**Driverless pallet truck, 1500 kg**

**Who needs it**
- System integrators who build automated production and packing lines. They add the truck to their own lines, with their own screen and fleet software.
- Their customers move loaded pallets between stations day and night and cannot find drivers.

**Goals**
- Pick up, carry and set down 1500 kg at a load centre up to 600 mm from the fork heel. Loads are up to 1200 mm deep.
- Enter Euro pallets (EN 13698-1) through the 1200 mm face. Entry through the 800 mm face is also wanted.
- Dock with an error of up to 10 mm sideways and 1°.
- Raise a pallet at least 70 mm off the floor, with a full lift in at most 6 s.
- Travel at 1.8 m/s or more, laden.
- Climb short 5 % ramps laden, and stand on them without power.
- Brake from full speed within 2 m, laden, on the level.
- Work 3 hours between stops for energy. A stop takes one person 5 minutes, without tools, and nothing lifted by hand weighs over 20 kg.
- With a dead supply, the truck can still set its load down and be pushed away.

**Limits**
- 2100 mm long, 1150 mm wide, 2100 mm high.
- 450 kg without load.
- Navigation must see over loads that stand 1600 mm high.

**Fits with**
- 48 V DC charging points.
- The integrator's 14 inch screen, VESA 200 × 100, M4.
- Control devices for 22 mm panel holes.

**Environment and standards**
- Indoors, dry, dusty, 5 to 40 °C, on smooth concrete.
- People walk in the same aisles: ISO 3691-4, with safety functions to PL d.

**Business**
- 200 trucks a year.
- Middle of the market: cost matters, but a stopped line costs the customer more.

---

**What the load asks of the wheels**

The payload weighs 14.7 kN. With a truck of about 405 kg, some 18.7 kN rolls. At 2 % rolling resistance that takes 0.37 kN on the level and 18.7 × 0.07 = 1.3 kN on a 5 % ramp.

There are two load cases. A load centred 600 behind the heel loads the rollers at the fork tips most. A Euro pallet entered through its long face is only 800 deep, so its centre lies 400 behind the heel and loads the drive end most.

**Rollers under the load, not ballast behind it**

A counterbalanced truck needs no rollers in the pallet. But even with its ballast 900 behind the axle it needs 1500 × 600 / 900 = 1000 kg, and the whole truck may weigh 450. So the forks run on load rollers near their tips, and one steered drive wheel carries the other end, 1599 away.

The rollers stand 1374 behind the heel and draw in to 1310 during the lift. They therefore stay clear of a load 1200 deep. This makes the forks 1500 long.

**Fork width: one pallet face or two**

Forks for both faces must stay within 600 across, which puts the rollers about 195 off the middle. At the 600 load centre the line from drive wheel to roller then passes only 101 from the middle. With rollers at 326 it passes at 168, and with a Euro pallet at 326 × 625 / 1599 = 127. The speed allowed in curves has to be worked out for that. For tall loads in curves I take the wider stance and give up the 800 face.

The outer flanges stand at 420, 35 inside the corner blocks. The docking error uses 10 + 800 × tan 1° = 24 of that, and the linkage's side play, 1 at the cranks and 1 at the cross tube, makes it 26. A gap of 25 would already be too small. The flanges are held to 2 after welding, which leaves 7 for a pallet out of size.

The lowered forks are 85 high. With a load roller on a 22 bottom board the tips rise to 109, under a deck at 122. An entry roller and a 20 mm acetal ramp lead the load roller onto the board.

**Grip that grows with the load**

A sprung drive wheel between rigid castors has only its spring's grip. Braking needs 2.9 kN, or 5.8 kN on the wheel at a friction of 0.5, and the empty drive end weighs only about 3 kN. So the drive wheel is rigid and the two castors are sprung, with two springs of 180 N each.

**Drive and steering**

| Axis | Needed | Available |
|---|---|---|
| Traction, level | 0.37 kN × 0.115 m = 43 N m | 126 N m rated |
| Traction, 5 % ramp | 1.3 kN × 0.115 m = 150 N m | 320 N m peak |
| Steering at standstill | 0.7 × 11.6 kN × 26.5 mm = 215 N m | 1.27 × 400 × 0.85 = 430 N m |
| Lift | 16.3 kN | 20 kN at 160 bar |

A 2.5 kW servo stands upright on the steering axis and drives the 230 wheel through a bought 16.7:1 gearbox. At 3000 rpm that gives 2.16 m/s. The 20 N m spring-applied brake gives 20 × 16.7 / 0.115 = 2.9 kN at the tyre.

Steering runs through an 80:1 planetary gearbox, a 19-tooth pinion and a 95-tooth ring gear. A crossed roller bearing, rated 76.8 kN static, carries the unit. A 15 mm milled carrier fixes the gear centres and sits on two dowelled ledges.

The controller alone would not save the cables from a fault that turns the wheel too far. So a lug on the motor adapter meets two stops at ±110°, which are welded on the carrier before it is milled. At the steering's peak of 600 N m a stop takes 600 / 0.0915 = 6.6 kN. The controller keeps 2° off them.

**One cylinder and a linkage**

A self-locking screw jack would hold the load, but on a dead truck someone would have to crank it down. A single-acting 40 mm cylinder sinks under the load: a knob opens its lowering valve by cable.

The cylinder raises the fork frame. Two bell cranks and two upper links keep the frame level, and the cranks push a rod along each fork that swings the roller arm down. A roller carries 14.7 × 825 / 1599 / 2 + 0.33 = 4.12 kN. Its rod pushes with 4.12 × 134 / 26.9 = 20.5 kN, and about 29 kN at relief pressure.

The rod is an S355 bar, 25 thick and about 38 deep along its middle, with a stud and an eye at its end. A plain bar 36 deep would buckle sideways at π² × 210 000 × 46 900 / 1308² = 57 kN, which leaves room for the weaker stud. Its 20 mm bushes bear 20 500 / (20 × 25) = 41 MPa of the 140 allowed, and run dry, because grease near a dusty floor collects grit.

**Two packs instead of one**

One battery of 46 Ah would weigh about 29 kg. Two of 23 Ah weigh about 14.5 kg each, lift out by a grip bar and plug in blind. Together they hold 48 × 46 = 2.2 kWh, an average of 740 W over 3 hours.

**Seeing**

The navigation lidar stands on a mast at 1812, above a 1600 load. One safety scanner in the nose would miss the sides of a body 1 m wide. Two at the front corners look out at 118 high through slits in the bumper, and their fields cross about 50 ahead of it. Photoelectric sensors watch the fork tips and find the pallet at the heel.

**How the pieces are made for 200 a year**

- Chassis, fork frame and linkage are laser-cut plate, mostly S355, located by tabs in slots and welded. Bores that must line up are reamed after welding.
- The forks are 5 mm S355, bent to channels, with 12 mm ribs inside.
- Front and corner covers are vacuum-formed ABS, which needs cheap tools and drafted shapes. Small caps with inner tabs are injection-moulded.
- The mast is an aluminium extrusion. Pins are turned or cut from shafting, hardened or tempered, and ground.
- Motors, gearboxes, wheels, cylinder, power pack, cells, drives, scanners and controls are bought.

**Cables**

Cables cross the drive bay in a gutter behind the front sill and climb inside the mast. A loop over the traction motor takes the ±110° of steering, and another takes the 120 of lift. The oil hose has its own loop.

**Assembly and service**

The welded chassis gets its scanners and castors first. The drive unit is built on its carrier, slid in from the front, set down on the dowels and held by four M12. The electrics follow, then the sill closes the bay. Next come the power pack, cylinder, fork frame, mast and covers, and the batteries last. With bumper, front cover, vent strips and sill off, and its own cables and those in the gutter unplugged and drawn aside, the drive unit comes out the same way.

A second knob frees the brake and locks with a twist, so that a dead truck can be pushed. The fork frame's hoods and cheeks keep 26 from the body as they rise past it, so that fingers are not caught there.

**Check against the brief**

- **1500 kg at 600:** to be tested. The load rollers carry up to 4.3 of 6.9 kN. With a Euro pallet the drive wheel carries 14.7 × 974 / 1599 + 2.6 = 11.6 kN at rest. A hard stop slows the truck at (2.9 + 0.37) / 1.9 = 1.7 m/s². A load 1600 high, with its middle at 883 when raised, then adds 1.5 × 1.7 × 883 / 1599 = 1.4 kN, and the truck itself about 0.2. That makes 13.2 kN, too much for a wheel of 1200 kg, or 11.8 kN. So wheel and gearbox are specified for 1400 kg, or 13.7 kN, with a harder tread and not a wider one, which would steer harder. The forks are estimated at 110 MPa of 355, still to be load-tested. For work day and night, the fatigue life of their welds has to be worked out as well.
- **1200 face with docking error:** met. Docking error, side play and welding take 24 + 2 + 2 = 28 of 35, and 7 are left for a pallet out of size.
- **800 face:** missed. Will the 1200 face alone do for your lines, or is a narrower truck, slower in curves, worth having as well?
- **Raise 70:** met, 120 − (122 − 85) = 83.
- **Lift in 6 s:** met, 120 / 27 = 4.4 s.
- **Speed:** met, 2.16 m/s where 1.8 is asked.
- **5 % ramp:** met at peak torque, so for short runs only. Parking takes 0.9 of the brake's 2.9 kN. The lowered forks clear a crest by 2 mm, and a skid roller takes any touch.
- **Braking:** to be tested. It takes 2.16² / (2 × 2.9 / 1.9) = 1.5 m once the brake bites, which leaves 0.2 s for it to act.
- **3 hours' work and the 5 minute stop:** to be tested. Hand-lifted mass: met, 14.5 of 20 kg.
- **Dead truck:** missed, though both releases are there. The push without load, about 0.08 kN plus gearbox drag, is to be tested. The truck then rolls only the way its wheel stands, as nothing turns the steering by hand. With the wheel crosswise it cannot be pushed away, so the steering must also turn by hand. At the steering servo's shaft that takes 215 / (400 × 0.85) = 0.63 N m under load, and 100 turns for 90°. It has to be worked out how a crank reaches that shaft, which stands in the closed drive bay below the tower's left side.
- **Size:** met, 1907 × 1008 × 1902 within 2100 × 1150 × 2100.
- **Mass:** met at about 405 of 450 kg, to be weighed.
- **View over 1600:** met. Raised, the load reaches 1600 + 83 = 1683, and the lidar stands at 1812.
- **48 V, VESA 200 × 100, 22 mm controls:** met for the screen, with four M4 screws at 200 × 100, and for the controls, with holes of 22.5. The charging socket takes 60 V and 60 A, but which plug do your charging points have?
- **5 to 40 °C:** to be tested, as nothing has a fan.
- **Dust:** not shown. The IO board lies bare and needs a closed box, and the bought electrics have to be checked for their sealing.
- **ISO 3691-4, PL d:** to be assessed. The scanners do not look past the fork tips, so the safety controller holds fork-first travel to 0.3 m/s, and it must stay inside docking zones. Marks on the floor would keep nobody out, and no scanner on the truck could watch the way behind the tips: a pallet 1200 across hides it from a body of at most 1150, and the 85 high forks have no room for a scanner of 95. So the integrator must fence the docking zones, with entrances that let in only the truck, and the instructions must make that a condition of use. Can your customers' docking zones be fenced so? Until they are, the hazard stays open. The bumper has no contact edge, and the assessment must show whether the scanners suffice without one.
- **Cost:** not costed. Bought parts and our own work have to be priced for 200 a year before release.

Other weak spots: the forks reach 700 beyond a Euro pallet and need that space free. Do your stations have it? An empty pallet on a slippery floor may slide before the rollers climb its boards, which is to be tested.

The hand drive for the steering is not in the model yet, and the truck cannot be released without it.

design.py (build123d, millimetres) builds the pieces and their assembly, and ends with product, the parts list, where each made piece names the folder of its shop programs. Part 1 of 5:

FILE: design.py
"""Autonomous pallet truck for 1500 kg.

x runs across the truck, y from the silver front toward the fork tips, z up from the floor.
Flat plates are drawn in the truck's own coordinates of the plane that they stand in.
Of a pair, copy 1 is on the right (+x) and copy 2 on the left.
"""
import functools
import math

from build123d import *

# Stock, holes and fits
SKIN_T, COVER_T, WALL = 1.5, 3, 2.5  # steel covers, formed covers, moulded caps
DRAFT, RIB_DRAFT, RIM = 1, 0.6, 2  # of moulded walls and ribs, and the land at their parting
LINK_T, WEB_T = 12, 25  # plates of the lift linkage, and the eyes between them
CLEAR = {3: 3.4, 3.5: 3.9, 4: 4.5, 4.2: 4.6, 5: 5.5, 6: 6.6, 8: 9, 10: 11, 12: 13.5}  # holes for screws
PILOT, SHEET_PILOT = {2.9: 2.2, 4.2: 3.2}, {3.5: 2.8, 4.2: 3.3}  # holes for tapping screws in plastics and in sheet
PITCH = {3: 0.5, 4: 0.7, 5: 0.8, 6: 1, 8: 1.25, 10: 1.5, 12: 1.75, 16: 2}
PLAY = 0.04  # comes off every pin and shaft
SLIP = 0.2  # of a cut hole that is slid over a tube and welded
SEAM = 0.5  # between covers
TENON = 30  # tabs that stand in slots and locate the plates for welding
LEAD_IN = 1  # chamfer of shaft ends and seats
CABLE_HOLE = 24

# Chassis
WALL_Y, WALL_T, BAY_X, BAY_T = 305, 12, 166, 8  # rear wall, and the webs on both sides of the drive bay
DECK_Z, WING_T, WING_X = 128, 12, 360  # wings over the castors
BULK_Y, BULK_T, BULK_Z = 194, 10, 118  # bulkheads behind the batteries
FLANK_T, FLANK_END, FLANK_TOP = 6, 323, 500
FRAME_TOP, WALL_HALF, WALL_TOP = 676, 100, 1020
SILL_T, SILL_SCREWS, SILL_LOW, SILL_RIB_W = 6, (215, 315), 78, 25
SHELF_Z, SHELF_T, SHELF_LIP = 336, 4, 16
BAY_HOLE, BAY_LOW, BAY_HIGH = 64, (50, 195), (260, 620)  # cable ways through the bay webs
GUTTER_HALF, GUTTER_Y, GUTTER_Z, GUTTER_T, GUTTER_HOLE = 130, 56, (130, 152, 228), 2, (36, 14)  # the cables that cross the bay lie in it
WALL_TENONS, BULK_TENONS, LINK_TENONS, WING_TENON = (200, 600), (260, 460), (200, 270), 150
LIFTING_HOLE, LIFTING_AT = 25, (145, 635)  # for a sling's hooks, once the batteries are out
BULK_HOLE, BULK_WAY = 40, (382, 285)  # and through the bulkheads
GROMMET_LIP, HEEL_HOLE, SCREEN_HOLE, SCREEN_WAY = 2, 20, 25, 32  # the way in the mast clears the screen's grommet
POWER_CLIP, SIGNAL_CLIP, CLIP_W, CLIP_T, CLIP_LINER = 16, 10, 12, 0.8, 1.5  # rubber-lined P-clips
P_CLIP = {16: (14.5, 7, 294), 10: (13, 5.34, 285)}  # from the cable to the screw; the liner's straight run and its arc
CLIP_LEGS = 2 * CLIP_T + 0.2
MOTOR_CLIP_AT, BRAKE_CLIP_AT, LOOP_CLIP_AT, HEEL_CLIP_AT = (85, 500), (85, 690), (290, 420), (200, 245)  # where the cables lie in them
RIB_X, RIB_T, RIB_H, RIB_LEG = 64, 10, 60, 32  # tower ribs, which carry the mast and the front cover
TIE_Y, TIE_T, TIE_H = 56, 12, 40  # between the bay webs, under the ribs' legs
RELEASE_Y, RELEASE_Z, RELEASE_H, RELEASE_WAY = (180, 225), 750, 40, 14  # pull knobs in the tower's left side free the brake and lower the forks
KNOB_D, KNOB_H, KNOB_SHANK, KNOB_STUD, RELEASE_BEZEL = 30, 14, (10, 42), (6, 10), (26, 4)
CASTOR, CASTOR_PLATE, CASTOR_HOLES = (275, 110), (135, 110), (105, 80)
CASTOR_D, CASTOR_W, CASTOR_TRAIL, CASTOR_T = 80, 40, 30, 4
CASTOR_PIN_X, CASTOR_PIN_D, CASTOR_GUIDE, CASTOR_DROOP, CASTOR_BUMP = 34, 10, 24, 5, 18
CASTOR_SHIMS, CASTOR_SHIM_T = 3, 2  # they take up what welding leaves, and one comes out for each 2 that the drive wheel's tread loses
SPRING_D, SPRING_WIRE, SPRING_L, SPRING_FREE, SPRING_RATE = 22, 3, 53, 65, 15  # 180 N each: the castors steady the truck, and the drive wheel takes the payload's share
CASTOR_Z = DECK_Z - CASTOR_SHIMS * CASTOR_SHIM_T
BAY_OUT = BAY_X + BAY_T
SILL_Y = COVER_T + SILL_T

# Drive unit
STEER_Y, STEER_RANGE = 175, 110
WHEEL_D, WHEEL_W, WHEEL_PCD = 230, 75, 80
RIM_D, RIM_WEB, HUB_D = 190, 12, 45
BEVEL_RATIO, HELICAL_RATIO, LAY_X = 4.175, 4, 66  # 16.7 to 1 in all
GEARBOX_FLANGE, GEARBOX_PCD, GEARBOX_NECK, GEARBOX_SCREWS = 12, 176, 80, (60, 120, 240, 300)
MODULE, RING_TEETH, PINION_TEETH, BACKLASH = 2.5, 95, 19, 0.15
RING_Z, GEAR_W, RING_BOSS = 280, 25, 2
SLEW_BORE, SLEW_D, SLEW_H, SLEW_PITCH = 90, 210, 25, 147.5  # bolted crossed roller bearing
SLEW_IN, SLEW_OUT, SLEW_SINK, SLEW_SCREWS = 112, 187, 8.6, 6
SLEW_SEAT = SLEW_D + 0.15  # its recess in the carrier
LAND_D, SPIGOT_H = 130, 4  # faces that bear on its inner ring
COUNTERBORE, RING_SINK, ADAPTER_SEAT = 15, 9, 15
CARRIER_T, CARRIER_R, CARRIER_HOLE, CARRIER_SEAT = 15, 116, 160, 3
CARRIER_GAP = 2  # to the bay webs and the rear wall: the dowels alone place the carrier
STEER_LUG_D, STEER_STOP_D, STEER_STOP_H, STEER_STOP_A = 194, (172, 204), 18, 7  # a lug on the motor adapter meets two stops on the carrier; half the angle that each of them fills
LEDGE_W, LEDGE_T, LEDGE_Y, LEDGE_SCREWS = 40, 20, 145, (175, 280)  # the carrier is set down on two of these, and bolted
DOWEL_D, DOWEL_L, DOWEL_LEAD, DOWEL_OUT, DOWEL_Y, DOWEL_SEAT, DOWEL_SLOT = 8, 24, 1.6, 8, 230, 8.1, 6  # ISO 8734; one in a hole, one in a slot, they keep the wheel's straight ahead
DOWEL_M6, DOWEL_HOLE = DOWEL_D + 0.01, DOWEL_D - 0.02  # the pin as it is ground, and its P7 hole in the ledge
ADAPTER_H, ADAPTER_D, ADAPTER_STEP, ADAPTER_BORE, ADAPTER_RECESS = 30, 166, 14, 50, 6
MOTOR_W, MOTOR_L, MOTOR_FLANGE, MOTOR_PCD, MOTOR_PILOT, MOTOR_SHAFT = 130, 168, 12, 145, 110, 22
BRAKE_D, BRAKE_L, BRAKE_PCD, BRAKE_SHAFT, BRAKE_FLANGE, BRAKE_DISC, BRAKE_HUB = 128, 57, 112, 20, 9, 9, (34, 20)
BRAKE_LEVER, BRAKE_POST, BRAKE_WIRE = 39, 44, 34  # over the brake: its lever's end; from the axis: the post for the release cable; over the brake: that cable
ENCODER_D, ENCODER_L, ENCODER_SHAFT, ENCODER_SCREWS = 58, 30, 10, 68
PLANET_D, PLANET_L, PLANET_PCD, PLANET_PILOT, PLANET_SPIGOT, PLANET_RATIO = 80, 90, 70, 50, 12, 80
SERVO_W, SERVO_L = 60, 125
ANGLE_TEETH, ANGLE_W, ANGLE_L, ANGLE_SCREWS, ANGLE_EAR = 17, 12, 55, 70, 4  # the steering angle's encoder and its measuring pinion
PINION_L, PINION_HUB, PINION_BORE, END_WASHER = 46, 36, 20, (6.4, 30, 3)
KEY_W, KEY_L, KEY_SEAT, KEYWAY = 6, 32, 3.5, 2.8  # parallel key DIN 6885
AXLE_Z = WHEEL_D / 2
SLEW_Z = RING_Z + GEAR_W + RING_BOSS
CARRIER_HALF, CARRIER_REAR = BAY_X - CARRIER_GAP, WALL_Y - STEER_Y - CARRIER_GAP
CARRIER_Z = SLEW_Z + SLEW_H
CARRIER_LOW = CARRIER_Z - CARRIER_SEAT
CARRIER_TOP = CARRIER_LOW + CARRIER_T
LEDGE_X, LEDGE_Z = BAY_X - LEDGE_W / 2, CARRIER_LOW - LEDGE_T
MOTOR_Z = CARRIER_Z + ADAPTER_H
BRAKE_Z = MOTOR_Z + MOTOR_L
GEAR_CENTRES, ANGLE_CENTRES = (MODULE * (RING_TEETH + teeth) / 2 for teeth in (PINION_TEETH, ANGLE_TEETH))
PINION_ANGLE, ANGLE_ANGLE = (tooth * 360 / RING_TEETH for tooth in (56.5, 88.5))  # at the front left and right, over gaps of the ring gear

# Forks, for the long face of a Euro pallet, EN 13698-1: its two openings are 382.5 wide, and 100 high over bottom boards of 22
PALLET_L, PALLET_BLOCK, DOCKING_GAP = 1200, 145, 35  # the gap to each corner block takes docking error, side play, welding and pallets out of size
FORK_X, FORK_TOP, HEEL_Y, TIP_Y = 204, 85, 400, 1900
FORK_T, FORK_LOW = 5, 24  # S355MC, which bends to one thickness
STEP_Y, STEP_Z, LOBE_Y, LOBE_R = 1625, 60, 1730, 17  # the flanges step up, and end in lobes that carry the entry roller
ENTRY, ENTRY_D = (1870, 40), 40
ENTRY_SPINDLE, ENTRY_PLAY = 17, 0.4
SKID, SKID_D, SKID_W, SKID_X, WINDOW_L = (1040, 52), 60, 40, 379, 140  # the roller in the deck's window carries the fork's belly over boards and ramps
SKID_LUG_T, SKID_LUG_R, AXLE_WAY = 10, 20, 22
ROLLER_D, ROLLER_W, SHIM, SHIM_T, PIVOT_SHIM_T = 74, 70, (20.06, 28), 0.5, 1.5  # the load roller stays behind a pallet of 1200 through the whole lift
SHIM_PLAY = 0.5  # beside each shim of roller and arm, for the coat and what welding leaves
RAMP_Z = 5  # entry shoe and arm plates reach down to it, and leave the load roller only this step onto a board
SHOE_T, SHOE_NOSE, SHOE_SEAT, SHOE_SCREWS, SHOE_GAP = 20, (1858, 20.5), 28, (38, 68), 3
BACK_T, BACK_X, BACK_TOP, TONGUE_HALF = 15, 420, 372, 60
CHEEK_T, CHEEK_SLOPE = 8, 36
HOOD_T, HOOD_TOP, HOOD_CORNER, FINGER_GAP = 3, 520, 25, 26  # what rises stays this far from what stands, ISO 13854
HORN_TENONS, SHAFT_TENONS, RAIL_TENON = (250, 560), (170, 235), 150
FORK_RIB_LOW, KEEL_Z, KEEL_L, PIVOT_LAND, PIVOT_RIB_Y = 26, 14, 60, 25, 1200
RAIL_Z, RAIL_W, RAIL_END_W, RAIL_T = 125, 52, 32, 12
LUG_T, HEEL_RIB_L = 20, 300  # shaft lugs, and the ribs that lead their pull into the forks
CONDUIT_X, CONDUIT_D, CONDUIT_WALL, CONDUIT_Y = 230, 14, 2, (440, 1700)
FORK_OUT = PALLET_L / 2 - PALLET_BLOCK - DOCKING_GAP
FORK_W = FORK_OUT - FORK_X
FORK_UNDER = FORK_TOP - FORK_T
BACK_Y = HEEL_Y - BACK_T
TIP_PLATE_Y, FORK_MID = ENTRY[0] - ENTRY_D / 2 - 3 * FORK_T, FORK_X + FORK_W / 2

# Lift linkage, as (y, z) with the forks down
LINK_X, SIDE_GAP = 326, 1
PIVOT, CROSS, PUSH = (227, 150), (353, 90), (317, 67)  # the bell crank's pins: chassis, fork frame, push rod
LINK_RISE = 200  # the upper links lie this far over the cranks
ARM_PIVOT, ARM_PUSH, ROLLER, ARM_TUBE = (1640, 32), (1625, 59), (1774, ROLLER_D / 2), (1708, 37)  # the roller arm's pins and its cross tube
PIN_D, SHAFT_D, PIN_HEAD, PIN_END, END_PLAY = 20, 30, 3, 5, 0.7
BUSH = {20: (23, 25), 30: (34, 30)}  # wrapped bushes: bore, outside, length
CLIP = {20: (19, 1.2), 30: (28.6, 1.5)}  # circlips DIN 471: shaft, groove, thickness
ROLL_PIN = 5
EYE_R, CROSS_TUBE_D, CROSS_TUBE_WALL = 19, 45, 6
ARM_R, ARM_EYE_R, AXLE_EYE_R, ARM_TUBE_D, ARM_TUBE_WALL, LEVER_T = 17, 15, 20, 33.7, 4, 20
ROD_H, ROD_TOP, ROD_BELLY, ROD_WAIST = 28, 10, 26, (250, 850)  # at its end; over and under its line; from where to where it is deepest
HOOK_R, HOOK_BELLY, HOOK_L, ROD_EYE_L = 17, 36, 68, 65
STUD_D, STUD_L, STUD_IN, STUD_HEX = 16, 90, 27, (19, 10)
RAM_Y, RAM_Z, RAM_CLOSED, STROKE = 352, 300, 295, 120
RAM_BORE, RAM_ROD, RAM_TUBE, RAM_PORT = 40, 25, 50, 46
HORN_X = 30  # the horns pass the cylinder and its lugs at the fork frame's full side play
SENSOR_D, SENSOR_L, SENSOR_HOLE = 12, 45, 12.5
LIFT_SENSOR_X, LIFT_SENSOR_Y, LIFT_SENSOR_Z = 282, 295, (301, 399)  # the upper link's edges reach them 8 before the ends of the stroke
PALLET_SENSOR_Z, PALLET_SENSOR_SINK, TIP_SENSOR_Z = 48, 2, 68  # the first looks at the pallet's middle block
LINK_IN = LINK_X - WEB_T / 2 - SIDE_GAP - LINK_T
LINK_OUT = LINK_X + WEB_T / 2 + SIDE_GAP
GRIP = LINK_OUT + LINK_T - LINK_IN
RAM_GRIP = 2 * (HORN_X + LINK_T)
UPPER_PIVOT, UPPER_CROSS = (PIVOT[0], PIVOT[1] + LINK_RISE), (CROSS[0], CROSS[1] + LINK_RISE)
CROSS_HALF = LINK_OUT + LINK_T + PIN_END + 2.5  # the pins' ends and circlips pass inside the shaft lugs
LUG_X = CROSS_HALF + SIDE_GAP
ARM_TUBE_L = ROLLER_W + 1 + 2 * (SHIM_T + SHIM_PLAY)  # the bearings stand 0.5 out of the roller
AXLE_L = ARM_TUBE_L + 2 * LINK_T
SKID_AXLE_L = SKID_W + 2 * (SIDE_GAP + SKID_LUG_T + LEAD_IN)  # its chamfers stand out of the lugs
ARM_IN, ARM_OUT = LINK_X - AXLE_L / 2, LINK_X + ARM_TUBE_L / 2
FORK_RIB_X, PIVOT_RIB_X = ARM_IN - SHIM_PLAY - PIVOT_SHIM_T - LINK_T, ARM_OUT + LINK_T + SHIM_PLAY + PIVOT_SHIM_T
ROD_L = math.dist(PUSH, ARM_PUSH)

# Front cover and tower
SEAM_X, LIP_Z, LIP_R = 358, 353, 52
NECK, TAPER = 80, 0.1  # half the width of the face, which grows toward the mast
ARCH_Z, ARCH_R, ARCH_A, TOWER_TOP = 740, 227, 51, 1035
BEVEL_W, BEVEL_D, ARCH_BEVEL_D, TOP_BEVEL_D = 30, 28, 38, 46
BLEND, SPARE = 6, 1.5  # reach of the creases' blends; skins are drawn this much past their trim
COVER_FOOT, COVER_TAB = 90, (407, 112)  # behind the bumper, under the scanners' beams
GROOVE_X, GROOVE_W = 140, 1.5  # the seam line under the lip
TOWER_X, TOWER_KNEE, TOWER_EAVES, TOWER_CAP_END = 133, 260, 999, 315
TOWER_SCREWS, TOWER_POST, CAP_SCREW = ((80, 775), (80, 957)), 30, (30, 985)
RAM_SLOT = (75, 765)  # half width and top of the way for the horns and the cylinder's pin, with their side play and a finger's gap
COVER_SCREW_A, PANEL_A, PANEL_T = 24, 29, 2
PANEL_MARGIN = BLEND  # the panel lies on the flat, between the blends
PANEL_TAPE = 0.2  # adhesive film under the control panel
STOP_A, LAMP_RUN, BUTTON_RUN, BUTTON_PITCH, BUTTON_HOLE = 37, 24, 99, 55, 22.5
TOWER_END = WALL_Y + WALL_T + TOWER_POST + SKIN_T
PANEL_FACE = PANEL_TAPE + PANEL_T

# Corner covers and bumper
SKIRT_X, SKIRT_R, SKIRT_END, SIDE_BEVEL = 442, 70, 325, 22
SKIRT_DRAFT = 2  # of the front, seen from above
FLARE_X, FLARE_R, KNEE_Z = 500, 85, 207
LIP_TOP, RISE_FROM, RISE_TO = 502, 25, 262
BLOCK_Y, BLOCK_T, BLOCK_SCREW_X, BLOCK_SCREWS = (100, 182), 12, 376, (115, 167)
BUMPER_T, BUMPER_LOW, BUMPER_TOP, BUMPER_END = 4, 62, 125, 320
NOSE_LOW, NOSE_TOP, NOSE_HALF, NOSE_SLOPE = 45, 153, 146, 38
BUMPER_SCREWS, BUMPER_SCREW_Z, NOSE_SLOT, NOSE_SLOT_Z = (342, 398), 100, (20, 4), 126
SLIT_Z, SLIT_TAPER, SLIT_END = 96, 30, 255  # the scanners' slit deepens over this many degrees of the corner
SLIT_X, SLIT_FRONT_Z = NOSE_HALF + NOSE_SLOPE, 113  # its narrow run to the nose lets the two fields cross 50 ahead of the bumper, where no leg has room
COVER_SLIT_X, SILL_SLIT_X = 192, 205  # where it ends in what lies behind the bumper
POD_Z, POD_PITCH, POD_FLOOR, POCKET, POCKET_R = 82, 108, 14, (72, 50), 4
POD_HALF, POD_H, POD_TOP, POD_SCREW = 165, 60, 135, (100, 125)
CAMERA, CAMERA_SCREWS = (70, 32, 22), 45
POCKETS = ((POD_PITCH, *POCKET, POD_FLOOR), (-POD_PITCH, *POCKET, POD_FLOOR), (0, CAMERA[0] + 4, CAMERA[1] + 4, CAMERA[2]))  # x, width, height, depth
SCANNER, SCANNER_Z, SCANNER_TURN = (425, 62), 51, 54
SCANNER_D, SCANNER_TAIL, SCANNER_BODY, SCANNER_HEAD, SCANNER_SCREWS = 80, (40, 24, 12), 55, (60, 95), (22, -36)  # it scans 67 over its base
SCANNER_PLATE_Y, SCANNER_GAP = (56, 150), 5
GUARD_Z, GUARD_T, GUARD_W, GUARD_GAP, GUARD_SCREW_X = 82, 12, 45, 1, 376  # backs the bumper round the corner
SILL_END = COVER_TAB[0] + 2

# Shoulders and batteries
SHOULDER_X, SHOULDER_Y, SHOULDER_END, SHOULDER_R = 418, 34, 338, 40
SHOULDER_LOW, SHOULDER_TOP, SHOULDER_CHAMFER = 340, 706, 28
COVE, COVE_LAND = 7, 2  # the bevel in which a shoulder rises to the tower's side, and the land on top of it
RETURN_Z, SHOULDER_SCREWS, SHOULDER_CAP_SCREWS = 455, ((275, 360), (295, 440)), ((200, 665), (370, 665))
VENT_X, VENT_T, VENT_SLOT, VENT_PITCH, VENT_SLOTS = 111.5, 4, (42, 4), 12, 27
VENT_SCREWS = (346, 666)
BATTERY_X, BATTERY_W, BATTERY_D, CAP_Z = 281, 210, 156, 302
CASE_W, CASE_D, CASE_H = 204, 150, 320
BATTERY_SCREW_X, BATTERY_SCREW_Z = 70, 311
GRIP_Y, GRIP_POCKET, GRIP_BAR, GAUGE, GAUGE_SCREWS = 8, (178, 86, 60), (16, 110, 12), (66, 12, 1.5), 58
FLOOR_Z, FLOOR_T, CELLS, CELL_SCREWS, PLUG_SCREWS = 26, 4, (190, 128, 230), (160, 100), 72
GUIDE_X, GUIDE_Z, GUIDE_L, GUIDE_PLAY, GUIDE_SPACER, GUIDE_TONGUE = 78, 8, 285, 0.5, (12, 4), (24, 2)  # hooked rails behind the batteries
BATTERY_Y = SHOULDER_Y + BATTERY_D / 2
BATTERY_H = SHOULDER_TOP - SHELF_Z
WELL_OUT = 2 * BATTERY_X - BAY_OUT
FLANK_X = SHOULDER_X - SKIN_T - FLANK_T

# Mast, screen and handle
MAST_W, MAST_Y, MAST_TOP = 180, 233, 1722
MAST_Z, MAST_WALL, MAST_SIDE, MAST_SCREWS, HARNESS_HOLES = 835, 6, 14, (860, 925, 990), (1200, 1400)
STRIP_T, STRIP_Y, STRIP_Z = 2, (236, 289), 1000  # covers over the harness openings
HEAD_Y, HEAD_TOP, HEAD_SCREW = 250, 1812, (50, 1710)
HEAD_ROWS = (  # z, half width, to the front, to the rear, rear corners, lean of the side, fall to the rear; the second is the crease under the crown
    (MAST_TOP, 93, 57, 58, 9, 0, 0), (1773, 92, 56, 57, 9, 15, 16), (1792, 81, 52, 55, 24, 40, 9), (1804, 67, 49, 54, 36, 54, 4), (HEAD_TOP, 52, 46, 52, 44, 64, 0))
LENS_HALF, LENS_TOP, LENS_T, LENS_R = 84, 1770, 13, 40
LIDAR_D, LIDAR_H, LIDAR_PCD, LIDAR_SCREWS = 86, 90, 50, (0, 90, 180)
PERCH_W, PERCH_T, PERCH_R, PERCH_Z, PERCH_SCREW, LIDAR_WAY = 70, 5, 11, 1664, (22, 1690), 16  # the lidar's bracket
SCREEN, SCREEN_AT, SCREEN_TILT, BEZEL_RIM, BEZEL_FLOOR = (328, 213, 15), (0, 158.5, 1630), 28, 3, 3
SCREEN_EYE, SCREEN_EYE_D = (60, 98), 6  # the light sensor in its glass
VESA = (200, 100)
BRACKET_T, BRACKET_HALF, BRACKET_Y, BRACKET_Z, BRACKET_TOP = 2, 75, 183, 1455, 1680
BRACKET_SCREWS, SCREEN_CABLE_Z, CHIN_SCREW, CHIN_H = (50, (1475, 1505)), 1590, (40, 212), 82
HANDLE_D, HANDLE_WALL, HANDLE_HALF, HANDLE_R = 28, 2, 205, 55
HANDLE_AT, HANDLE_TILT, HANDLE_L = (0, 138, 1445), 27, 288
BRACE_D, BRACE_R, BRACE_Y, BRACE_Z = 22, 40, 268, 1524
TAB_T, TAB_W, TAB_SCREWS = 4, 36, 50
MAST_SCREW_X = (MAST_W - MAST_SIDE) / 2 - 1

# Electrics: x and z on the bulkhead, width, height, depth, cooling fins, terminals
FRONT_UNITS = {"Traction drive": (238, 236, 110, 150, 55, 9, 5), "Steering drive": (330, 236, 56, 130, 45, 4, 4), "Converter": (-222, 236, 74, 130, 36, 6, 2),
               "Main contactor": (-292, 283, 50, 54, 60, 0, 3), "Pump contactor": (-292, 190, 50, 54, 60, 0, 3), "Fuse holder": (-342, 236, 30, 110, 35, 0, 2),
               "Branch fuses": (-384, 205, 40, 60, 35, 0, 3), "Charge contactor": (384, 205, 40, 54, 50, 0, 3)}
REAR_UNITS = {"Computer": (315, 620, 170, 76, 50, 14, 6), "Safety controller": (226, 494, 76, 100, 70, 0, 8),
              "Wireless client": (-352, 580, 90, 100, 35, 0, 1), "Network switch": (-352, 462, 90, 60, 30, 0, 5)}
SOUNDER = (-40, 735, 56, 50, 35, 5, 1)
EAR, EAR_T, TERMINAL_H = 12, 3, 8
IO_BOARD, IO_AT, IO_HOLES, IO_POST = (110, 80), (340, 505), (100, 70), 10
IO_PLUGS = {"supply": (-40, 30), "computer": (-24, 30), "safety": (-2, 30), "sounder": (14, 30), "light": (25, 30), "valve": (38, 30),
            "pump": (-40, -30), "drives": (-24, -30), "panel": (-2, -30), "lift": (17, -30), "forks": (35, -30)}
LED_BOARD, LED_AT, LED_HOLES, BOARD_T = (88, 20), (0, 218, 1779), 78, 1.6
PACK_X, PACK_Z, PACK_FOOT, PACK_HOLES = -236, 515, 6, (100, 90)


# ---------------------------------------------------------------- drawing aids

UPRIGHT = (Align.CENTER, Align.CENTER, Align.MIN)
UP, DOWN, RIGHT, LEFT, REAR, FRONT = (0, 0, 1), (0, 0, -1), (1, 0, 0), (-1, 0, 0), (0, 1, 0), (0, -1, 0)


def sin(angle):
    return math.sin(math.radians(angle))


def cos(angle):
    return math.cos(math.radians(angle))


def polar(d, angles, centre=(0, 0)):
    return [(centre[0] + d / 2 * cos(a), centre[1] + d / 2 * sin(a)) for a in angles]


def spaced(count, first=0):
    return [first + 360 * k / count for k in range(count)]


def corners(w, h, centre=(0, 0)):
    return [(centre[0] + i * w / 2, centre[1] + j * h / 2) for i in (1, -1) for j in (1, -1)]


def each_side(*points):
    """The points, then their mirror images across x = 0."""
    return [*points, *((-x, *rest) for x, *rest in points)]


def run(*points):
    """Edges through the points; a third number rounds that corner."""
    spots, edges = [Vector(*p[:2]) for p in points], []
    last = spots[0]
    for before, at, after, point in zip(spots, spots[1:], spots[2:], points[1:]):
        come, go = (at - before).normalized(), (after - at).normalized()
        reach = point[2] * math.tan(math.acos(come.dot(go)) / 2) if len(point) > 2 else 0
        if (at - come * reach - last).length > 1e-6:
            edges.append(Edge.make_line(last, at - come * reach))
        last = at + go * reach
        if reach:
            edges.append(Edge.make_tangent_arc(at - come * reach, come, last))
    return edges + [Edge.make_line(last, spots[-1])] * ((spots[-1] - last).length > 1e-6)


def outline(*points):
    """A face within the points; the first corner is sharp."""
    return Face(Wire(run(*points, points[0])))


def symmetric(*half):
    """A face from its right half, bottom to top."""
    return outline(*half, *((-x, *rest) for x, *rest in half[::-1]))


def belt(*circles):
    """A face drawn tight round the circles (x, y, radius), given anticlockwise."""
    spans, edges = [], []
    for (x0, y0, r0), (x1, y1, r1) in zip(circles, circles[1:] + circles[:1]):
        a = math.degrees(math.atan2(y1 - y0, x1 - x0) - math.acos((r0 - r1) / math.dist((x0, y0), (x1, y1))))
        spans.append((Vector(x0 + r0 * cos(a), y0 + r0 * sin(a)), Vector(x1 + r1 * cos(a), y1 + r1 * sin(a))))
    for (start, end), (onward, _) in zip(spans, spans[1:] + spans[:1]):
        edges.append(Edge.make_line(start, end))
        if (onward - end).length > 1e-6:
            edges.append(Edge.make_tangent_arc(end, end - start, onward))
    return Face(Wire(edges))


def turns(points):
    """The way of each span of a polyline, and its turn to the left at each point."""
    ways = [(Vector(b) - Vector(a)).normalized() for a, b in zip(points, points[1:])]
    return ways, [0, *(math.atan2(a.cross(b).Z, a.dot(b)) for a, b in zip(ways, ways[1:])), 0]


def inset(points, depth):
    """The polyline moved to its left."""
    ways, angles = turns(points)
    return [Vector(p) + (Vector(-w.Y, w.X) - w * math.tan(a / 2)) * depth for p, w, a in zip(points, [ways[0], *ways], angles)]


def between(near, far):
    """The face between two runs of edges that lie side by side."""
    return Face(Wire([*near, Edge.make_line(near[-1] @ 1, far[-1] @ 1), *far[::-1], Edge.make_line(far[0] @ 0, near[0] @ 0)]))


def folded(t, *points):
    """Section of a bent sheet that lies to the left of the points; a third number is the inside radius, else t."""
    line = [p[:2] for p in points]
    radii, angles = [p[2] if len(p) > 2 else t for p in points], turns(line)[1]
    near = run(*((x, y, r + t * (a > 0)) for (x, y), r, a in zip(line, radii, angles)))
    far = run(*((p.X, p.Y, r + t * (a < 0)) for p, r, a in zip(inset(line, t), radii, angles)))
    return between(near, far)


def holes(d, *points):
    """Round holes in the open sketch."""
    with Locations(*points):
        Circle(d / 2, mode=Mode.SUBTRACT)


def tenons(t, *points, rotation=0):
    """Tabs in the open sketch, which reach through a plate of thickness t."""
    with Locations(*points):
        Rectangle(t, TENON, rotation)


def slots(t, *points, rotation=0):
    """Slots in the open sketch for the tabs of a plate of thickness t."""
    with Locations(*points):
        Rectangle(t + 2 * SLIP, TENON + 2 * SLIP, rotation, mode=Mode.SUBTRACT)


def pointing(way, *points):
    """Places whose z axis points that way."""
    return [Plane(p, z_dir=way).location for p in points]


def bores(d, depth, places, point=False):
    """Holes in the open part, each going in against its place's z axis; with the drill's point if they are blind."""
    with Locations(*places):
        Cylinder(d / 2, depth, align=(Align.CENTER, Align.CENTER, Align.MAX), mode=Mode.SUBTRACT)
        if point:
            with Locations((0, 0, -depth)):
                Cone(0, d / 2, 0.3 * d, align=(Align.CENTER, Align.CENTER, Align.MAX), mode=Mode.SUBTRACT)


def tapped(d, depth, places):
    """Blind threads, drilled three pitches deeper."""
    bores(d, depth, places)
    bores(round(d - PITCH[d], 1), depth + 3 * PITCH[d], places, point=True)


def block(x, y, z, mode=Mode.ADD):
    """A box in the open part, from its three spans."""
    with Locations((min(x), min(y), min(z))):
        Box(abs(x[1] - x[0]), abs(y[1] - y[0]), abs(z[1] - z[0]), align=Align.MIN, mode=mode)


def rib(x, y, z):
    """A moulded wall in the open part: it hangs from its three spans' top, and thins toward its lower edge."""
    extrude(Plane.XY.offset(z[1]) * outline((x[0], y[0]), (x[0], y[1]), (x[1], y[1]), (x[1], y[0])), z[1] - z[0], dir=DOWN, taper=RIB_DRAFT)


def barrel(d, z0, z1, mode=Mode.ADD):
    """A cylinder about z in the open part."""
    with Locations((0, 0, z0)):
        Cylinder(d / 2, z1 - z0, align=UPRIGHT, mode=mode)


def turned(*profile):
    """Half section of a round piece from (diameter, z)."""
    return Plane.XZ * outline(*((d / 2, z) for d, z in profile))


def handed(part, side):
    """The right-hand piece for side 1, its mirror image for -1."""
    return part if side > 0 else mirror(part, Plane.YZ)


# ---------------------------------------------------------------- chassis

def ear_holes(x, z, _, h, *rest):
    return [(x, z + (h + EAR) / 2), (x, z - (h + EAR) / 2)]


def clip_screw(d, u, z):
    """A P-clip's screw stands beside its upright cable."""
    return u - P_CLIP[d][0], z


BAY_MID, BULK_MID, WALL_MID, BACK_MID = BAY_X + BAY_T / 2, BULK_Y + BULK_T / 2, WALL_Y + WALL_T / 2, BACK_Y + BACK_T / 2
RIB_TENON, CYLINDER_TENON = MAST_Z - RIB_H / 2, RAM_Z - TENON / 2


def make_rear_wall():
    with BuildPart() as wall:
        with BuildSketch():
            add(symmetric((BAY_OUT + WALL_T, DECK_Z), (BAY_OUT + WALL_T, FRAME_TOP), (WALL_HALF, FRAME_TOP, 6), (WALL_HALF, WALL_TOP, 8)))
            slots(BAY_T + SLIP, *each_side(*((BAY_MID, z) for z in WALL_TENONS)))
            slots(RIB_T, *each_side((RIB_X, RIB_TENON)))
            slots(LINK_T, *each_side(((GRIP - LINK_T) / 2, CYLINDER_TENON)))
            holes(CLEAR[6], *each_side(*((MAST_SCREW_X, z) for z in MAST_SCREWS)))
            holes(5, *each_side(*TOWER_SCREWS), *ear_holes(*SOUNDER), clip_screw(SIGNAL_CLIP, *BRAKE_CLIP_AT))
            holes(4, *each_side(CAP_SCREW))
        extrude(amount=WALL_T)
    return wall.part


def make_bay_web():
    front, step = SHOULDER_Y + VENT_T, SHELF_Z - SHELF_T
    with BuildPart() as web:
        with BuildSketch():
            add(outline((SILL_Y, DECK_Z), (WALL_Y, DECK_Z), (WALL_Y, FRAME_TOP), (front, FRAME_TOP), (front, step, 4), (SILL_Y, step, 8)))
            tenons(WALL_T, *((WALL_MID, z) for z in WALL_TENONS))
            slots(BULK_T, *((BULK_MID, z) for z in BULK_TENONS))
            slots(TIE_T, (TIE_Y + TIE_T / 2, FRAME_TOP))
            slots(LEDGE_T, *((y, LEDGE_Z + LEDGE_T / 2) for y in LEDGE_SCREWS), rotation=90)
            slots(WING_T, (WING_TENON, DECK_Z + WING_T / 2), rotation=90)
            holes(BAY_HOLE, BAY_LOW, BAY_HIGH)
            holes(LIFTING_HOLE, LIFTING_AT)
            holes(5, clip_screw(POWER_CLIP, *MOTOR_CLIP_AT), clip_screw(SIGNAL_CLIP, *LOOP_CLIP_AT))
        extrude(amount=BAY_T)
        tapped(4, 9, pointing(LEFT, *((front, z, BAY_T / 2) for z in VENT_SCREWS)))
    return web.part


def make_bulkhead(side):
    """Carries the electrics on both faces, and takes their heat."""
    units = [unit for unit in (*FRONT_UNITS.values(), *REAR_UNITS.values()) if unit[0] * side > 0]
    with BuildPart() as plate:
        with BuildSketch():
            add(outline((side * BAY_OUT, BULK_Z), (side * FLANK_X, BULK_Z), (side * FLANK_X, FRAME_TOP, 8), (side * BAY_OUT, FRAME_TOP)))
            tenons(BAY_T, *((side * BAY_MID, z) for z in BULK_TENONS))
            tenons(FLANK_T, *((side * (FLANK_X + FLANK_T / 2), z) for z in BULK_TENONS))
            slots(WEB_T, *((side * LINK_X, z) for z in LINK_TENONS))
            holes(BULK_HOLE, (side * BULK_WAY[0], BULK_WAY[1]))
            holes(5, *(hole for unit in units for hole in ear_holes(*unit)))
            if side > 0:
                holes(3, *corners(*IO_HOLES, IO_AT))
            else:
                holes(6, *corners(*PACK_HOLES, (PACK_X, PACK_Z)))
        extrude(amount=BULK_T)
    return plate.part


def make_wing():
    with BuildPart() as wing:
        with BuildSketch():
            add(outline((BAY_OUT, SILL_Y), (WING_X, SILL_Y, 4), (WING_X, BULK_Y), (BAY_OUT, BULK_Y)))
            tenons(BAY_T, (BAY_MID, WING_TENON))
            holes(8, *corners(*CASTOR_HOLES, CASTOR))
        extrude(amount=WING_T)
        tapped(6, 16, pointing(FRONT, *((x, SILL_Y, WING_T / 2) for x in SILL_SCREWS)))
    return wing.part


def make_shelf():
    """A battery stands on it, behind its lip; drawn about the battery's middle."""
    lip = -CASE_D / 2 - 2 * SHELF_T
    with BuildPart() as shelf:
        extrude(Plane.YZ * folded(SHELF_T, (lip, SHELF_LIP), (lip, -SHELF_T), (BULK_Y - BATTERY_Y, -SHELF_T)), BATTERY_X - BAY_OUT, both=True)
        with BuildSketch():
            Circle(CABLE_HOLE / 2)
            with Locations(*each_side((PLUG_SCREWS / 2, 0))):
                Circle(4 / 2)
            with Locations(*each_side(*((BLOCK_SCREW_X - BATTERY_X, y - BATTERY_Y) for y in BLOCK_SCREWS))):
                Circle(CLEAR[4.2] / 2)
        extrude(amount=-SHELF_T, mode=Mode.SUBTRACT)
    return shelf.part


def make_link_web():
    back, reach = BULK_Y + BULK_T, 32
    with BuildPart() as web:
        with BuildSketch():
            add(outline((back, BULK_Z), (PIVOT[0] + reach, BULK_Z, 25), (PIVOT[0] + reach, UPPER_PIVOT[1] + reach, 25), (back, UPPER_PIVOT[1] + reach)))
            tenons(BULK_T, *((BULK_MID, z) for z in LINK_TENONS))
            holes(BUSH[PIN_D][0], PIVOT, UPPER_PIVOT)
        extrude(amount=WEB_T)
    return web.part


def make_flank():
    with BuildPart() as flank:
        with BuildSketch():
            add(outline((BULK_Y - BULK_T, BULK_Z), (FLANK_END, BULK_Z), (FLANK_END, FLANK_TOP, 8), (BULK_Y - BULK_T, FLANK_TOP, 8)))
            slots(BULK_T, *((BULK_MID, z) for z in BULK_TENONS))
            holes(32, PIVOT, UPPER_PIVOT)  # the link pins go in through these
            holes(5, *SHOULDER_SCREWS)
        extrude(amount=FLANK_T)
    return flank.part


def make_end_plate():
    """Closes the corner cover's rear and backs the bumper's end."""
    root, wall, toe = FLANK_X + FLANK_T, SKIRT_X - COVER_T - 1, FLARE_X - 2 * COVER_T
    with BuildPart() as plate:
        with BuildSketch():
            add(outline((root, BUMPER_LOW), (FLARE_X, BUMPER_LOW), (FLARE_X, BUMPER_TOP - 9), (toe, BUMPER_TOP), (wall, KNEE_Z - 2), (wall, SHOULDER_LOW - 2), (root, SHOULDER_LOW - 2)))
        extrude(amount=FLANK_T)
    return plate.part


SCANNER_AT = Pos(*SCANNER, SCANNER_Z) * Rot(0, 0, SCANNER_TURN - 90)  # its x looks out of the corner


def on_scanner(*points):
    """Points of the right scanner's base, in the truck's plan."""
    return [tuple((SCANNER_AT * Pos(*p)).position)[:2] for p in points]


def scanner_screws():
    return on_scanner(*((x, 0) for x in SCANNER_SCREWS))


def scanner_room(x, near, far):
    """The scanner's plan with its gap, drawn on to the plate at x."""
    back, aside, r = SCANNER_TAIL
    return belt((*SCANNER, SCANNER_D / 2 + SCANNER_GAP), (*on_scanner((-back, aside))[0], r + SCANNER_GAP), (x, far, 0), (x, near, 0))


def make_scanner_plate():
    """Hangs tray and corner guard from the wing; it crosses the beams only in the scanner's blind sector."""
    near, far = SCANNER_PLATE_Y
    with BuildPart() as plate:
        extrude(outline((near, DECK_Z), (near, COVER_TAB[1], 5), (SILL_Y, COVER_TAB[1]), (SILL_Y, SILL_LOW), (near - 20, SCANNER_Z), (far, SCANNER_Z), (far, DECK_Z)), FLANK_T, dir=UP)
    return plate.part


def make_scanner_tray():
    """Carries a scanner and shields it from below."""
    near, far = SCANNER_PLATE_Y
    with BuildPart() as tray:
        extrude(scanner_room(WING_X - FLANK_T, near - 20, far), FLANK_T, dir=UP)
        bores(CLEAR[5], FLANK_T, pointing(DOWN, *scanner_screws()))
    return tray.part


def make_corner_guard():
    """A closed frame round the scanner, just inside the bumper: a knock on the corner goes through it into the chassis."""
    (near, far), out, end, step = SCANNER_PLATE_Y, FLARE_X - GUARD_GAP, FLANK_END - FLANK_T, SILL_END + 2 * GUARD_GAP
    with BuildPart() as guard:
        with BuildSketch():
            add(outline((WING_X, SILL_Y), (step, SILL_Y), (step, GUARD_GAP), (out, GUARD_GAP, FLARE_R - GUARD_GAP), (out, end), (out - GUARD_W, end), (out - GUARD_W, far, 30), (WING_X, far)))
            add(scanner_room(WING_X, near, near + 30), mode=Mode.SUBTRACT)
        extrude(amount=GUARD_T)
        tapped(6, 16, pointing(FRONT, (GUARD_SCREW_X, SILL_Y, GUARD_T / 2)))
    return guard.part


def make_ledge():
    with BuildPart() as ledge:
        with BuildSketch():
            add(outline((BAY_X, LEDGE_Y), (BAY_X, WALL_Y), (BAY_X - LEDGE_W, WALL_Y), (BAY_X - LEDGE_W, LEDGE_Y, 8)))
            tenons(BAY_T, *((BAY_MID, y) for y in LEDGE_SCREWS))
            holes(12, *((LEDGE_X, y) for y in LEDGE_SCREWS))
            holes(DOWEL_HOLE, (LEDGE_X, DOWEL_Y))
        extrude(amount=LEDGE_T)
    return ledge.part


def make_release_bracket():
    """Stands out from the rear wall behind the tower's left side, and takes the pull of both release knobs."""
    low, top, front = RELEASE_Z - RELEASE_H / 2, RELEASE_Z + RELEASE_H / 2, RELEASE_Y[0] - RELEASE_H / 2
    with BuildPart() as bracket:
        with BuildSketch():
            add(outline((WALL_Y, low), (WALL_Y, top), (front, top, 10), (front, low, 10)))
            holes(BUTTON_HOLE, *((y, RELEASE_Z) for y in RELEASE_Y))
        extrude(amount=BAY_T)
    return bracket.part


def make_cross_tie():
    low, ear = FRAME_TOP - TIE_H, FRAME_TOP - TENON / 2
    with BuildPart() as tie:
        extrude(symmetric((BAY_X, low), (BAY_X, ear), (BAY_OUT, ear), (BAY_OUT, FRAME_TOP)), TIE_T, dir=UP)
    return tie.part


def make_cylinder_lug():
    root = WALL_Y + WALL_T
    with BuildPart() as lug:
        with BuildSketch():
            add(belt((root, RAM_Z - 50, 0), (RAM_Y, RAM_Z, EYE_R), (root, RAM_Z + EYE_R, 0)))
            tenons(WALL_T, (WALL_MID, CYLINDER_TENON))
            holes(PIN_D, (RAM_Y, RAM_Z))
        extrude(amount=LINK_T)
    return lug.part


def make_tower_rib():
    """The mast stands on its upper edge, and its leg on the cross tie; its nose lies in the front cover's arch."""
    low, nose = MAST_Z - RIB_H, on_tower(COVER_SCREW_A, 0, 0, -COVER_T).position
    heel, toe = TIE_Y + TIE_T, FRAME_TOP - TENON
    with BuildPart() as rib:
        with BuildSketch():
            add(outline((0, low), (heel - RIB_LEG, ARCH_Z, 20), (heel - RIB_LEG, toe, 8), (TIE_Y, toe), (TIE_Y, FRAME_TOP), (heel, FRAME_TOP), (heel, low, 20),
                        (WALL_Y, low), (WALL_Y, MAST_Z), (100, MAST_Z, 20), (70, MAST_Z + 15, 8), (0, MAST_Z + 15)))
            with Locations((ARCH_R, ARCH_Z)):
                Circle(ARCH_R - COVER_T, mode=Mode.INTERSECT)
            tenons(WALL_T, (WALL_MID, RIB_TENON))
        extrude(amount=RIB_T)
        tapped(5, 12, pointing((-cos(COVER_SCREW_A), sin(COVER_SCREW_A), 0), (nose.Y, nose.Z, RIB_T / 2)))
    return rib.part


def make_sensor_bracket():
    root, (low, high) = BULK_Y + BULK_T, LIFT_SENSOR_Z
    near, far = LIFT_SENSOR_Y - 18, LIFT_SENSOR_Y + 18
    with BuildPart() as bracket:
        with BuildSketch():
            add(outline((root, high - 6), (near, high - 6, 8), (near, low - 18, 8), (far, low - 18, 8), (far, high + 24, 8), (root, high + 24)))
            holes(SENSOR_HOLE, (LIFT_SENSOR_Y, low), (LIFT_SENSOR_Y, high))
        extrude(amount=FLANK_T)
    return bracket.part


SILL_HOLES = each_side(*((x, DECK_Z + WING_T / 2) for x in SILL_SCREWS), (GUARD_SCREW_X, GUARD_Z + GUARD_T / 2))

def make_sill():
    """Closes the drive bay once the drive unit is in, backs the sensor pod, and takes the bumper's screws; the scanners look through its slits."""
    notch, leg, top = (POD_PITCH + POCKET[0] / 2 + COVER_T + 2, POD_Z + POD_H / 2 + 2), POD_Z - POD_H / 2, NOSE_TOP - 5
    under, over = COVER_TAB[1], BUMPER_TOP - 1
    with BuildPart() as sill:
        with BuildSketch():
            add(symmetric(notch, (notch[0], leg), (POD_HALF + 5, leg), (POD_HALF + 30, SILL_LOW), (SILL_END, SILL_LOW, 3), (SILL_END, under, 3),
                          (SILL_SLIT_X, under, 5), (SILL_SLIT_X, over, 5), (SEAM_X - 2, over, 3), (SEAM_X - 2, top, 6)))
            holes(6, *each_side(*((x, BUMPER_SCREW_Z) for x in BUMPER_SCREWS)))
            holes(4, *each_side(POD_SCREW))
        extrude(amount=SILL_T)
        with Locations(*((x, z, SILL_T) for x, z in SILL_HOLES)):
            CounterSinkHole(CLEAR[6] / 2, 2.24 * 6 / 2, counter_sink_angle=90)
    return sill.part


def make_sill_rib():
    """Stiffens the sill under a slit."""
    near, far = POD_HALF + 15, WING_X - FLANK_T - 2
    with BuildPart() as rib:
        extrude(outline((near, SILL_Y), (far, SILL_Y), (far, SILL_Y + SILL_RIB_W, 5), (near, SILL_Y + SILL_RIB_W, 5)), SILL_T, dir=UP)
    return rib.part


def make_gutter():
    """Welded behind the sill; it keeps the harness out of the steered gearbox's sweep."""
    foot, floor, top = GUTTER_Z
    with BuildPart() as gutter:
        extrude(Plane.YZ * folded(GUTTER_T, (GUTTER_Y, top), (GUTTER_Y, floor), (SILL_Y, floor), (SILL_Y, foot)), GUTTER_HALF, both=True)
        bores(GUTTER_HOLE[1], GUTTER_T, [Pos(0, GUTTER_HOLE[0], floor)])
    return gutter.part


# ---------------------------------------------------------------- drive unit, drawn about the steering axis

PINION_AT = polar(2 * GEAR_CENTRES, [PINION_ANGLE])[0]
ANGLE_AT = polar(2 * ANGLE_CENTRES, [ANGLE_ANGLE])[0]
PLANET_SCREWS, ANGLE_HOLES = polar(PLANET_PCD, spaced(4, PINION_ANGLE + 45), PINION_AT), polar(ANGLE_SCREWS, spaced(2, ANGLE_ANGLE + 90), ANGLE_AT)
LEDGE_HOLES, DOWELS = each_side(*((LEDGE_X, y - STEER_Y) for y in LEDGE_SCREWS)), each_side((LEDGE_X, DOWEL_Y - STEER_Y))
RING_SCREWS, ADAPTER_SCREWS = polar(SLEW_IN, spaced(SLEW_SCREWS)), polar(SLEW_IN, spaced(SLEW_SCREWS, 30))
CARRIER_SCREWS, MOTOR_SCREWS = polar(SLEW_OUT, spaced(SLEW_SCREWS)), polar(MOTOR_PCD, spaced(4, 45))
BRAKE_SCREWS = polar(BRAKE_PCD, spaced(3, 90))


def make_drive_carrier():
    """The bearing's recess and the seats of steering gearbox and angle encoder are cut in one set-up, and fix the gears' centres."""
    corner, rear = CARRIER_HALF - 8, CARRIER_REAR - 8
    with BuildPart() as carrier:
        with BuildSketch():
            add(belt((corner, rear, 8), (-corner, rear, 8), (*PINION_AT, CARRIER_HALF + PINION_AT[0]), (0, 0, CARRIER_R), (*ANGLE_HOLES[1], 9), (*ANGLE_AT, CARRIER_HALF - ANGLE_AT[0])))
            holes(CARRIER_HOLE, (0, 0))
            holes(PLANET_PILOT, PINION_AT, ANGLE_AT)
            holes(CLEAR[12], *LEDGE_HOLES)
            holes(DOWEL_SEAT, DOWELS[0])
            with Locations(DOWELS[1]):
                SlotCenterToCenter(DOWEL_SLOT, DOWEL_SEAT, mode=Mode.SUBTRACT)
            holes(CLEAR[6], *PLANET_SCREWS)
            holes(8, *CARRIER_SCREWS)
            holes(4, *ANGLE_HOLES)
        extrude(amount=CARRIER_T)
        barrel(SLEW_SEAT, 0, CARRIER_SEAT, Mode.SUBTRACT)
    return carrier.part


def gear(teeth):
    """Involute spur gear of 20 degrees with a tooth on +x."""
    pitch = MODULE * teeth / 2
    base, tip, root = pitch * cos(20), pitch + MODULE, pitch - 1.25 * MODULE
    involute = lambda r: math.degrees(math.tan(math.acos(base / r)) - math.acos(base / r))
    half = lambda r: math.degrees((math.pi * MODULE / 2 - BACKLASH) / 2 / pitch) + involute(pitch) - involute(max(r, base))
    at = lambda r, a: Vector(r * cos(a), r * sin(a))
    foot, edges = max(base, root), []
    radii = [foot + (tip - foot) * k / 4 for k in range(5)]
    for a in spaced(teeth):
        edges += [Edge.make_spline([at(r, a + way * half(r)) for r in radii]) for way in (-1, 1)]
        edges += [Edge.make_line(at(root, a + way * half(foot)), at(foot, a + way * half(foot))) for way in (-1, 1) if foot > root]
        edges.append(Edge.make_three_point_arc(at(tip, a - half(tip)), at(tip, a), at(tip, a + half(tip))))
        edges.append(Edge.make_three_point_arc(at(root, a + half(foot)), at(root, a + 180 / teeth), at(root, a + 360 / teeth - half(foot))))
    return Face(Wire(edges))


def make_ring_gear():
    top, pilot, c = GEAR_W + RING_BOSS, SLEW_BORE - PLAY, LEAD_IN
    with BuildPart() as ring:
        extrude(gear(RING_TEETH), GEAR_W, dir=UP)
        revolve(turned((0, GEAR_W), (LAND_D, GEAR_W), (LAND_D, top), (pilot, top), (pilot, top + SPIGOT_H - c), (pilot - 2 * c, top + SPIGOT_H), (0, top + SPIGOT_H)), Axis.Z)
        revolve(turned((0, 0), (GEARBOX_NECK + 2 * c, 0), (GEARBOX_NECK, c), (GEARBOX_NECK, top + SPIGOT_H), (0, top + SPIGOT_H)), Axis.Z, mode=Mode.SUBTRACT)
        bores(CLEAR[8], top, pointing(DOWN, *RING_SCREWS))
        bores(COUNTERBORE, RING_SINK, pointing(DOWN, *RING_SCREWS))
        bores(10, GEAR_W, pointing(DOWN, *polar(GEARBOX_PCD, GEARBOX_SCREWS)))
    return ring.part


def make_pinion():
    c = LEAD_IN / 2
    with BuildPart() as pinion:
        extrude(gear(PINION_TEETH), GEAR_W, dir=UP)
        barrel(PINION_HUB, GEAR_W, PINION_L)
        revolve(turned((0, 0), (PINION_BORE, 0), (PINION_BORE, PINION_L - c), (PINION_BORE + 2 * c, PINION_L), (0, PINION_L)), Axis.Z, mode=Mode.SUBTRACT)
        block((0, PINION_BORE / 2 + KEYWAY), (-KEY_W / 2, KEY_W / 2), (0, PINION_L), Mode.SUBTRACT)  # keyway DIN 6885
    return pinion.part


STEER_STOPS = [way * (STEER_RANGE + 2 * STEER_STOP_A) - 90 for way in (1, -1)]  # the lug points to the front while the wheel stands straight


def stop_face(near, far, angle):
    """Plan of a steering stop or its lug between two diameters; its sides point to the steering axis."""
    ends = (angle - STEER_STOP_A, angle + STEER_STOP_A)
    return outline(*polar(far, ends), *polar(near, ends[::-1]))


def make_steering_stop():
    with BuildPart() as stop:
        extrude(stop_face(*STEER_STOP_D, 0), STEER_STOP_H, dir=UP)
    return stop.part


def make_motor_adapter():
    """Between the steering bearing's inner ring and the 130 flange of the traction servo."""
    pilot, floor, c = SLEW_BORE - PLAY, ADAPTER_H - ADAPTER_RECESS, LEAD_IN
    with BuildPart() as adapter:
        revolve(turned((ADAPTER_BORE, -SPIGOT_H), (pilot - 2 * c, -SPIGOT_H), (pilot, c - SPIGOT_H), (pilot, 0), (LAND_D, 0), (LAND_D, ADAPTER_STEP), (ADAPTER_D, ADAPTER_STEP),
                       (ADAPTER_D, ADAPTER_H - c), (ADAPTER_D - 2 * c, ADAPTER_H), (MOTOR_PILOT + 2 * c, ADAPTER_H), (MOTOR_PILOT, ADAPTER_H - c), (MOTOR_PILOT, floor), (ADAPTER_BORE, floor)), Axis.Z)
        extrude(Plane.XY.offset(ADAPTER_STEP + 2) * stop_face(ADAPTER_D - 6, STEER_LUG_D, -90), ADAPTER_H - ADAPTER_STEP - 2, dir=UP)  # the lug that ends the steering
        top = [Pos(*p, ADAPTER_H) for p in ADAPTER_SCREWS]
        bores(CLEAR[8], ADAPTER_H, top)
        bores(COUNTERBORE, ADAPTER_H - ADAPTER_SEAT, top)
        bores(8, ADAPTER_H - ADAPTER_STEP, [Pos(*p, ADAPTER_H) for p in MOTOR_SCREWS])
    return adapter.part


def make_slew_outer_ring():
    p, h, mid, d, c = SLEW_PITCH + 0.5, 7, SLEW_H / 2, SLEW_D - PLAY, LEAD_IN / 2
    with BuildPart() as ring:
        revolve(turned((p, 0), (d, 0), (d, SLEW_H - c), (d - 2 * c, SLEW_H), (p, SLEW_H), (p, mid + h), (p + 2 * h, mid), (p, mid - h)), Axis.Z)
        places = pointing(DOWN, *polar(SLEW_OUT, spaced(2 * SLEW_SCREWS)))
        bores(CLEAR[8], SLEW_H, places)
        bores(14, SLEW_SINK, places)
    return ring.part


def make_slew_inner_ring():
    p, h, mid = SLEW_PITCH - 0.2, 7, SLEW_H / 2
    with BuildPart() as ring:
        revolve(turned((SLEW_BORE, 0), (p, 0), (p, mid - h), (p + 2 * h, mid), (p, mid + h), (p, SLEW_H), (SLEW_BORE, SLEW_H)), Axis.Z)
        bores(8, SLEW_H, pointing(DOWN, *RING_SCREWS, *ADAPTER_SCREWS))
    return ring.part


def key_seat(shaft, z):
    """Where a key lies in a shaft about z, on its +x side."""
    return Plane((shaft / 2 - KEY_SEAT, 0, z), UP, RIGHT)


def make_key(length):
    with BuildPart() as key:
        with BuildSketch():
            SlotOverall(length, KEY_W)
        extrude(amount=KEY_W)
    return key.part


AXLE = Plane((0, 0, AXLE_Z), REAR, RIGHT)  # z along the drive wheel's axle
HELICAL_Z, COUPLING_Z = (243, 263), (300, 345)


def gearbox_hub(room=0):
    """Output shaft with the wheel flange and the crown wheel; with room, its cavity."""
    with BuildPart() as hub:
        with Locations(AXLE):
            barrel(HUB_D - PLAY + room, 2, 92 + room / 2)
            barrel(104, RIM_WEB, 32)
            barrel(110 + room, 46 - room / 2, 55.5 + room / 2)
    return hub.part


def gearbox_layshaft(room=0):
    """Bevel pinion below, helical wheel above."""
    with BuildPart() as shaft:
        with Locations((LAY_X, 0)):
            barrel(20 + room, 150 - room / 2, HELICAL_Z[0])
            barrel(105 + room, HELICAL_Z[0] - room / 2, HELICAL_Z[1] + room / 2)
    return shaft.part


def make_gearbox_housing():
    flange = RING_Z - GEARBOX_FLANGE
    with BuildPart() as housing:
        extrude(Plane.YZ.offset(42) * belt((0, AXLE_Z, 63), (42, 240, 0), (-42, 240, 0)), 58, dir=RIGHT)
        fillet(housing.faces().sort_by(Axis.X)[-1].edges().sort_by(Axis.Z)[:-1], 10)
        extrude(Plane.XY.offset(238) * belt((0, 0, 48), (LAY_X, 0, 58)), flange - 238, dir=UP)
        barrel(GEARBOX_PCD + 24, flange, RING_Z)
        barrel(GEARBOX_NECK - PLAY, RING_Z, COUPLING_Z[0] - 2)
        bores(CLEAR[10], GEARBOX_FLANGE, [Pos(*p, RING_Z) for p in polar(GEARBOX_PCD, GEARBOX_SCREWS)])
        barrel(26.2, HELICAL_Z[0] - 0.1, COUPLING_Z[0], Mode.SUBTRACT)
        add([gearbox_hub(0.2), gearbox_layshaft(0.2)], mode=Mode.SUBTRACT)
    return housing.part


def make_gearbox_hub():
    with BuildPart() as hub:
        add(gearbox_hub())
        bores(10, 20, [AXLE.location * Pos(*p, 32) for p in polar(WHEEL_PCD, spaced(5))])
    return hub.part


def make_gearbox_layshaft():
    return gearbox_layshaft()


def make_gearbox_input():
    with BuildPart() as shaft:
        barrel(26, HELICAL_Z[0], COUPLING_Z[0])
        barrel(40, *COUPLING_Z)
        barrel(MOTOR_SHAFT, COUPLING_Z[0] + 3, COUPLING_Z[1], Mode.SUBTRACT)
        block((0, MOTOR_SHAFT / 2 + KEYWAY), (-KEY_W / 2, KEY_W / 2), (COUPLING_Z[0] + 3, COUPLING_Z[1]), Mode.SUBTRACT)
    return shaft.part


def make_wheel_rim():
    half = WHEEL_W / 2
    with BuildPart() as rim:
        revolve(turned((HUB_D, 0), (RIM_D - 30, 0), (RIM_D - 18, -half), (RIM_D, -half), (RIM_D, half), (RIM_D - 18, half), (RIM_D - 30, RIM_WEB), (HUB_D, RIM_WEB)), Axis.Z)
        bores(CLEAR[10], RIM_WEB, pointing(DOWN, *polar(WHEEL_PCD, spaced(5))))
    return rim.part


def make_wheel_tyre():
    with BuildPart() as tyre:
        Cylinder(WHEEL_D / 2, WHEEL_W)
        fillet(tyre.edges().filter_by(GeomType.CIRCLE), 8)
        Cylinder(RIM_D / 2, WHEEL_W, mode=Mode.SUBTRACT)
    return tyre.part


MOTOR_PLUGS = ((16, -77), (-16, -77))  # power, signals
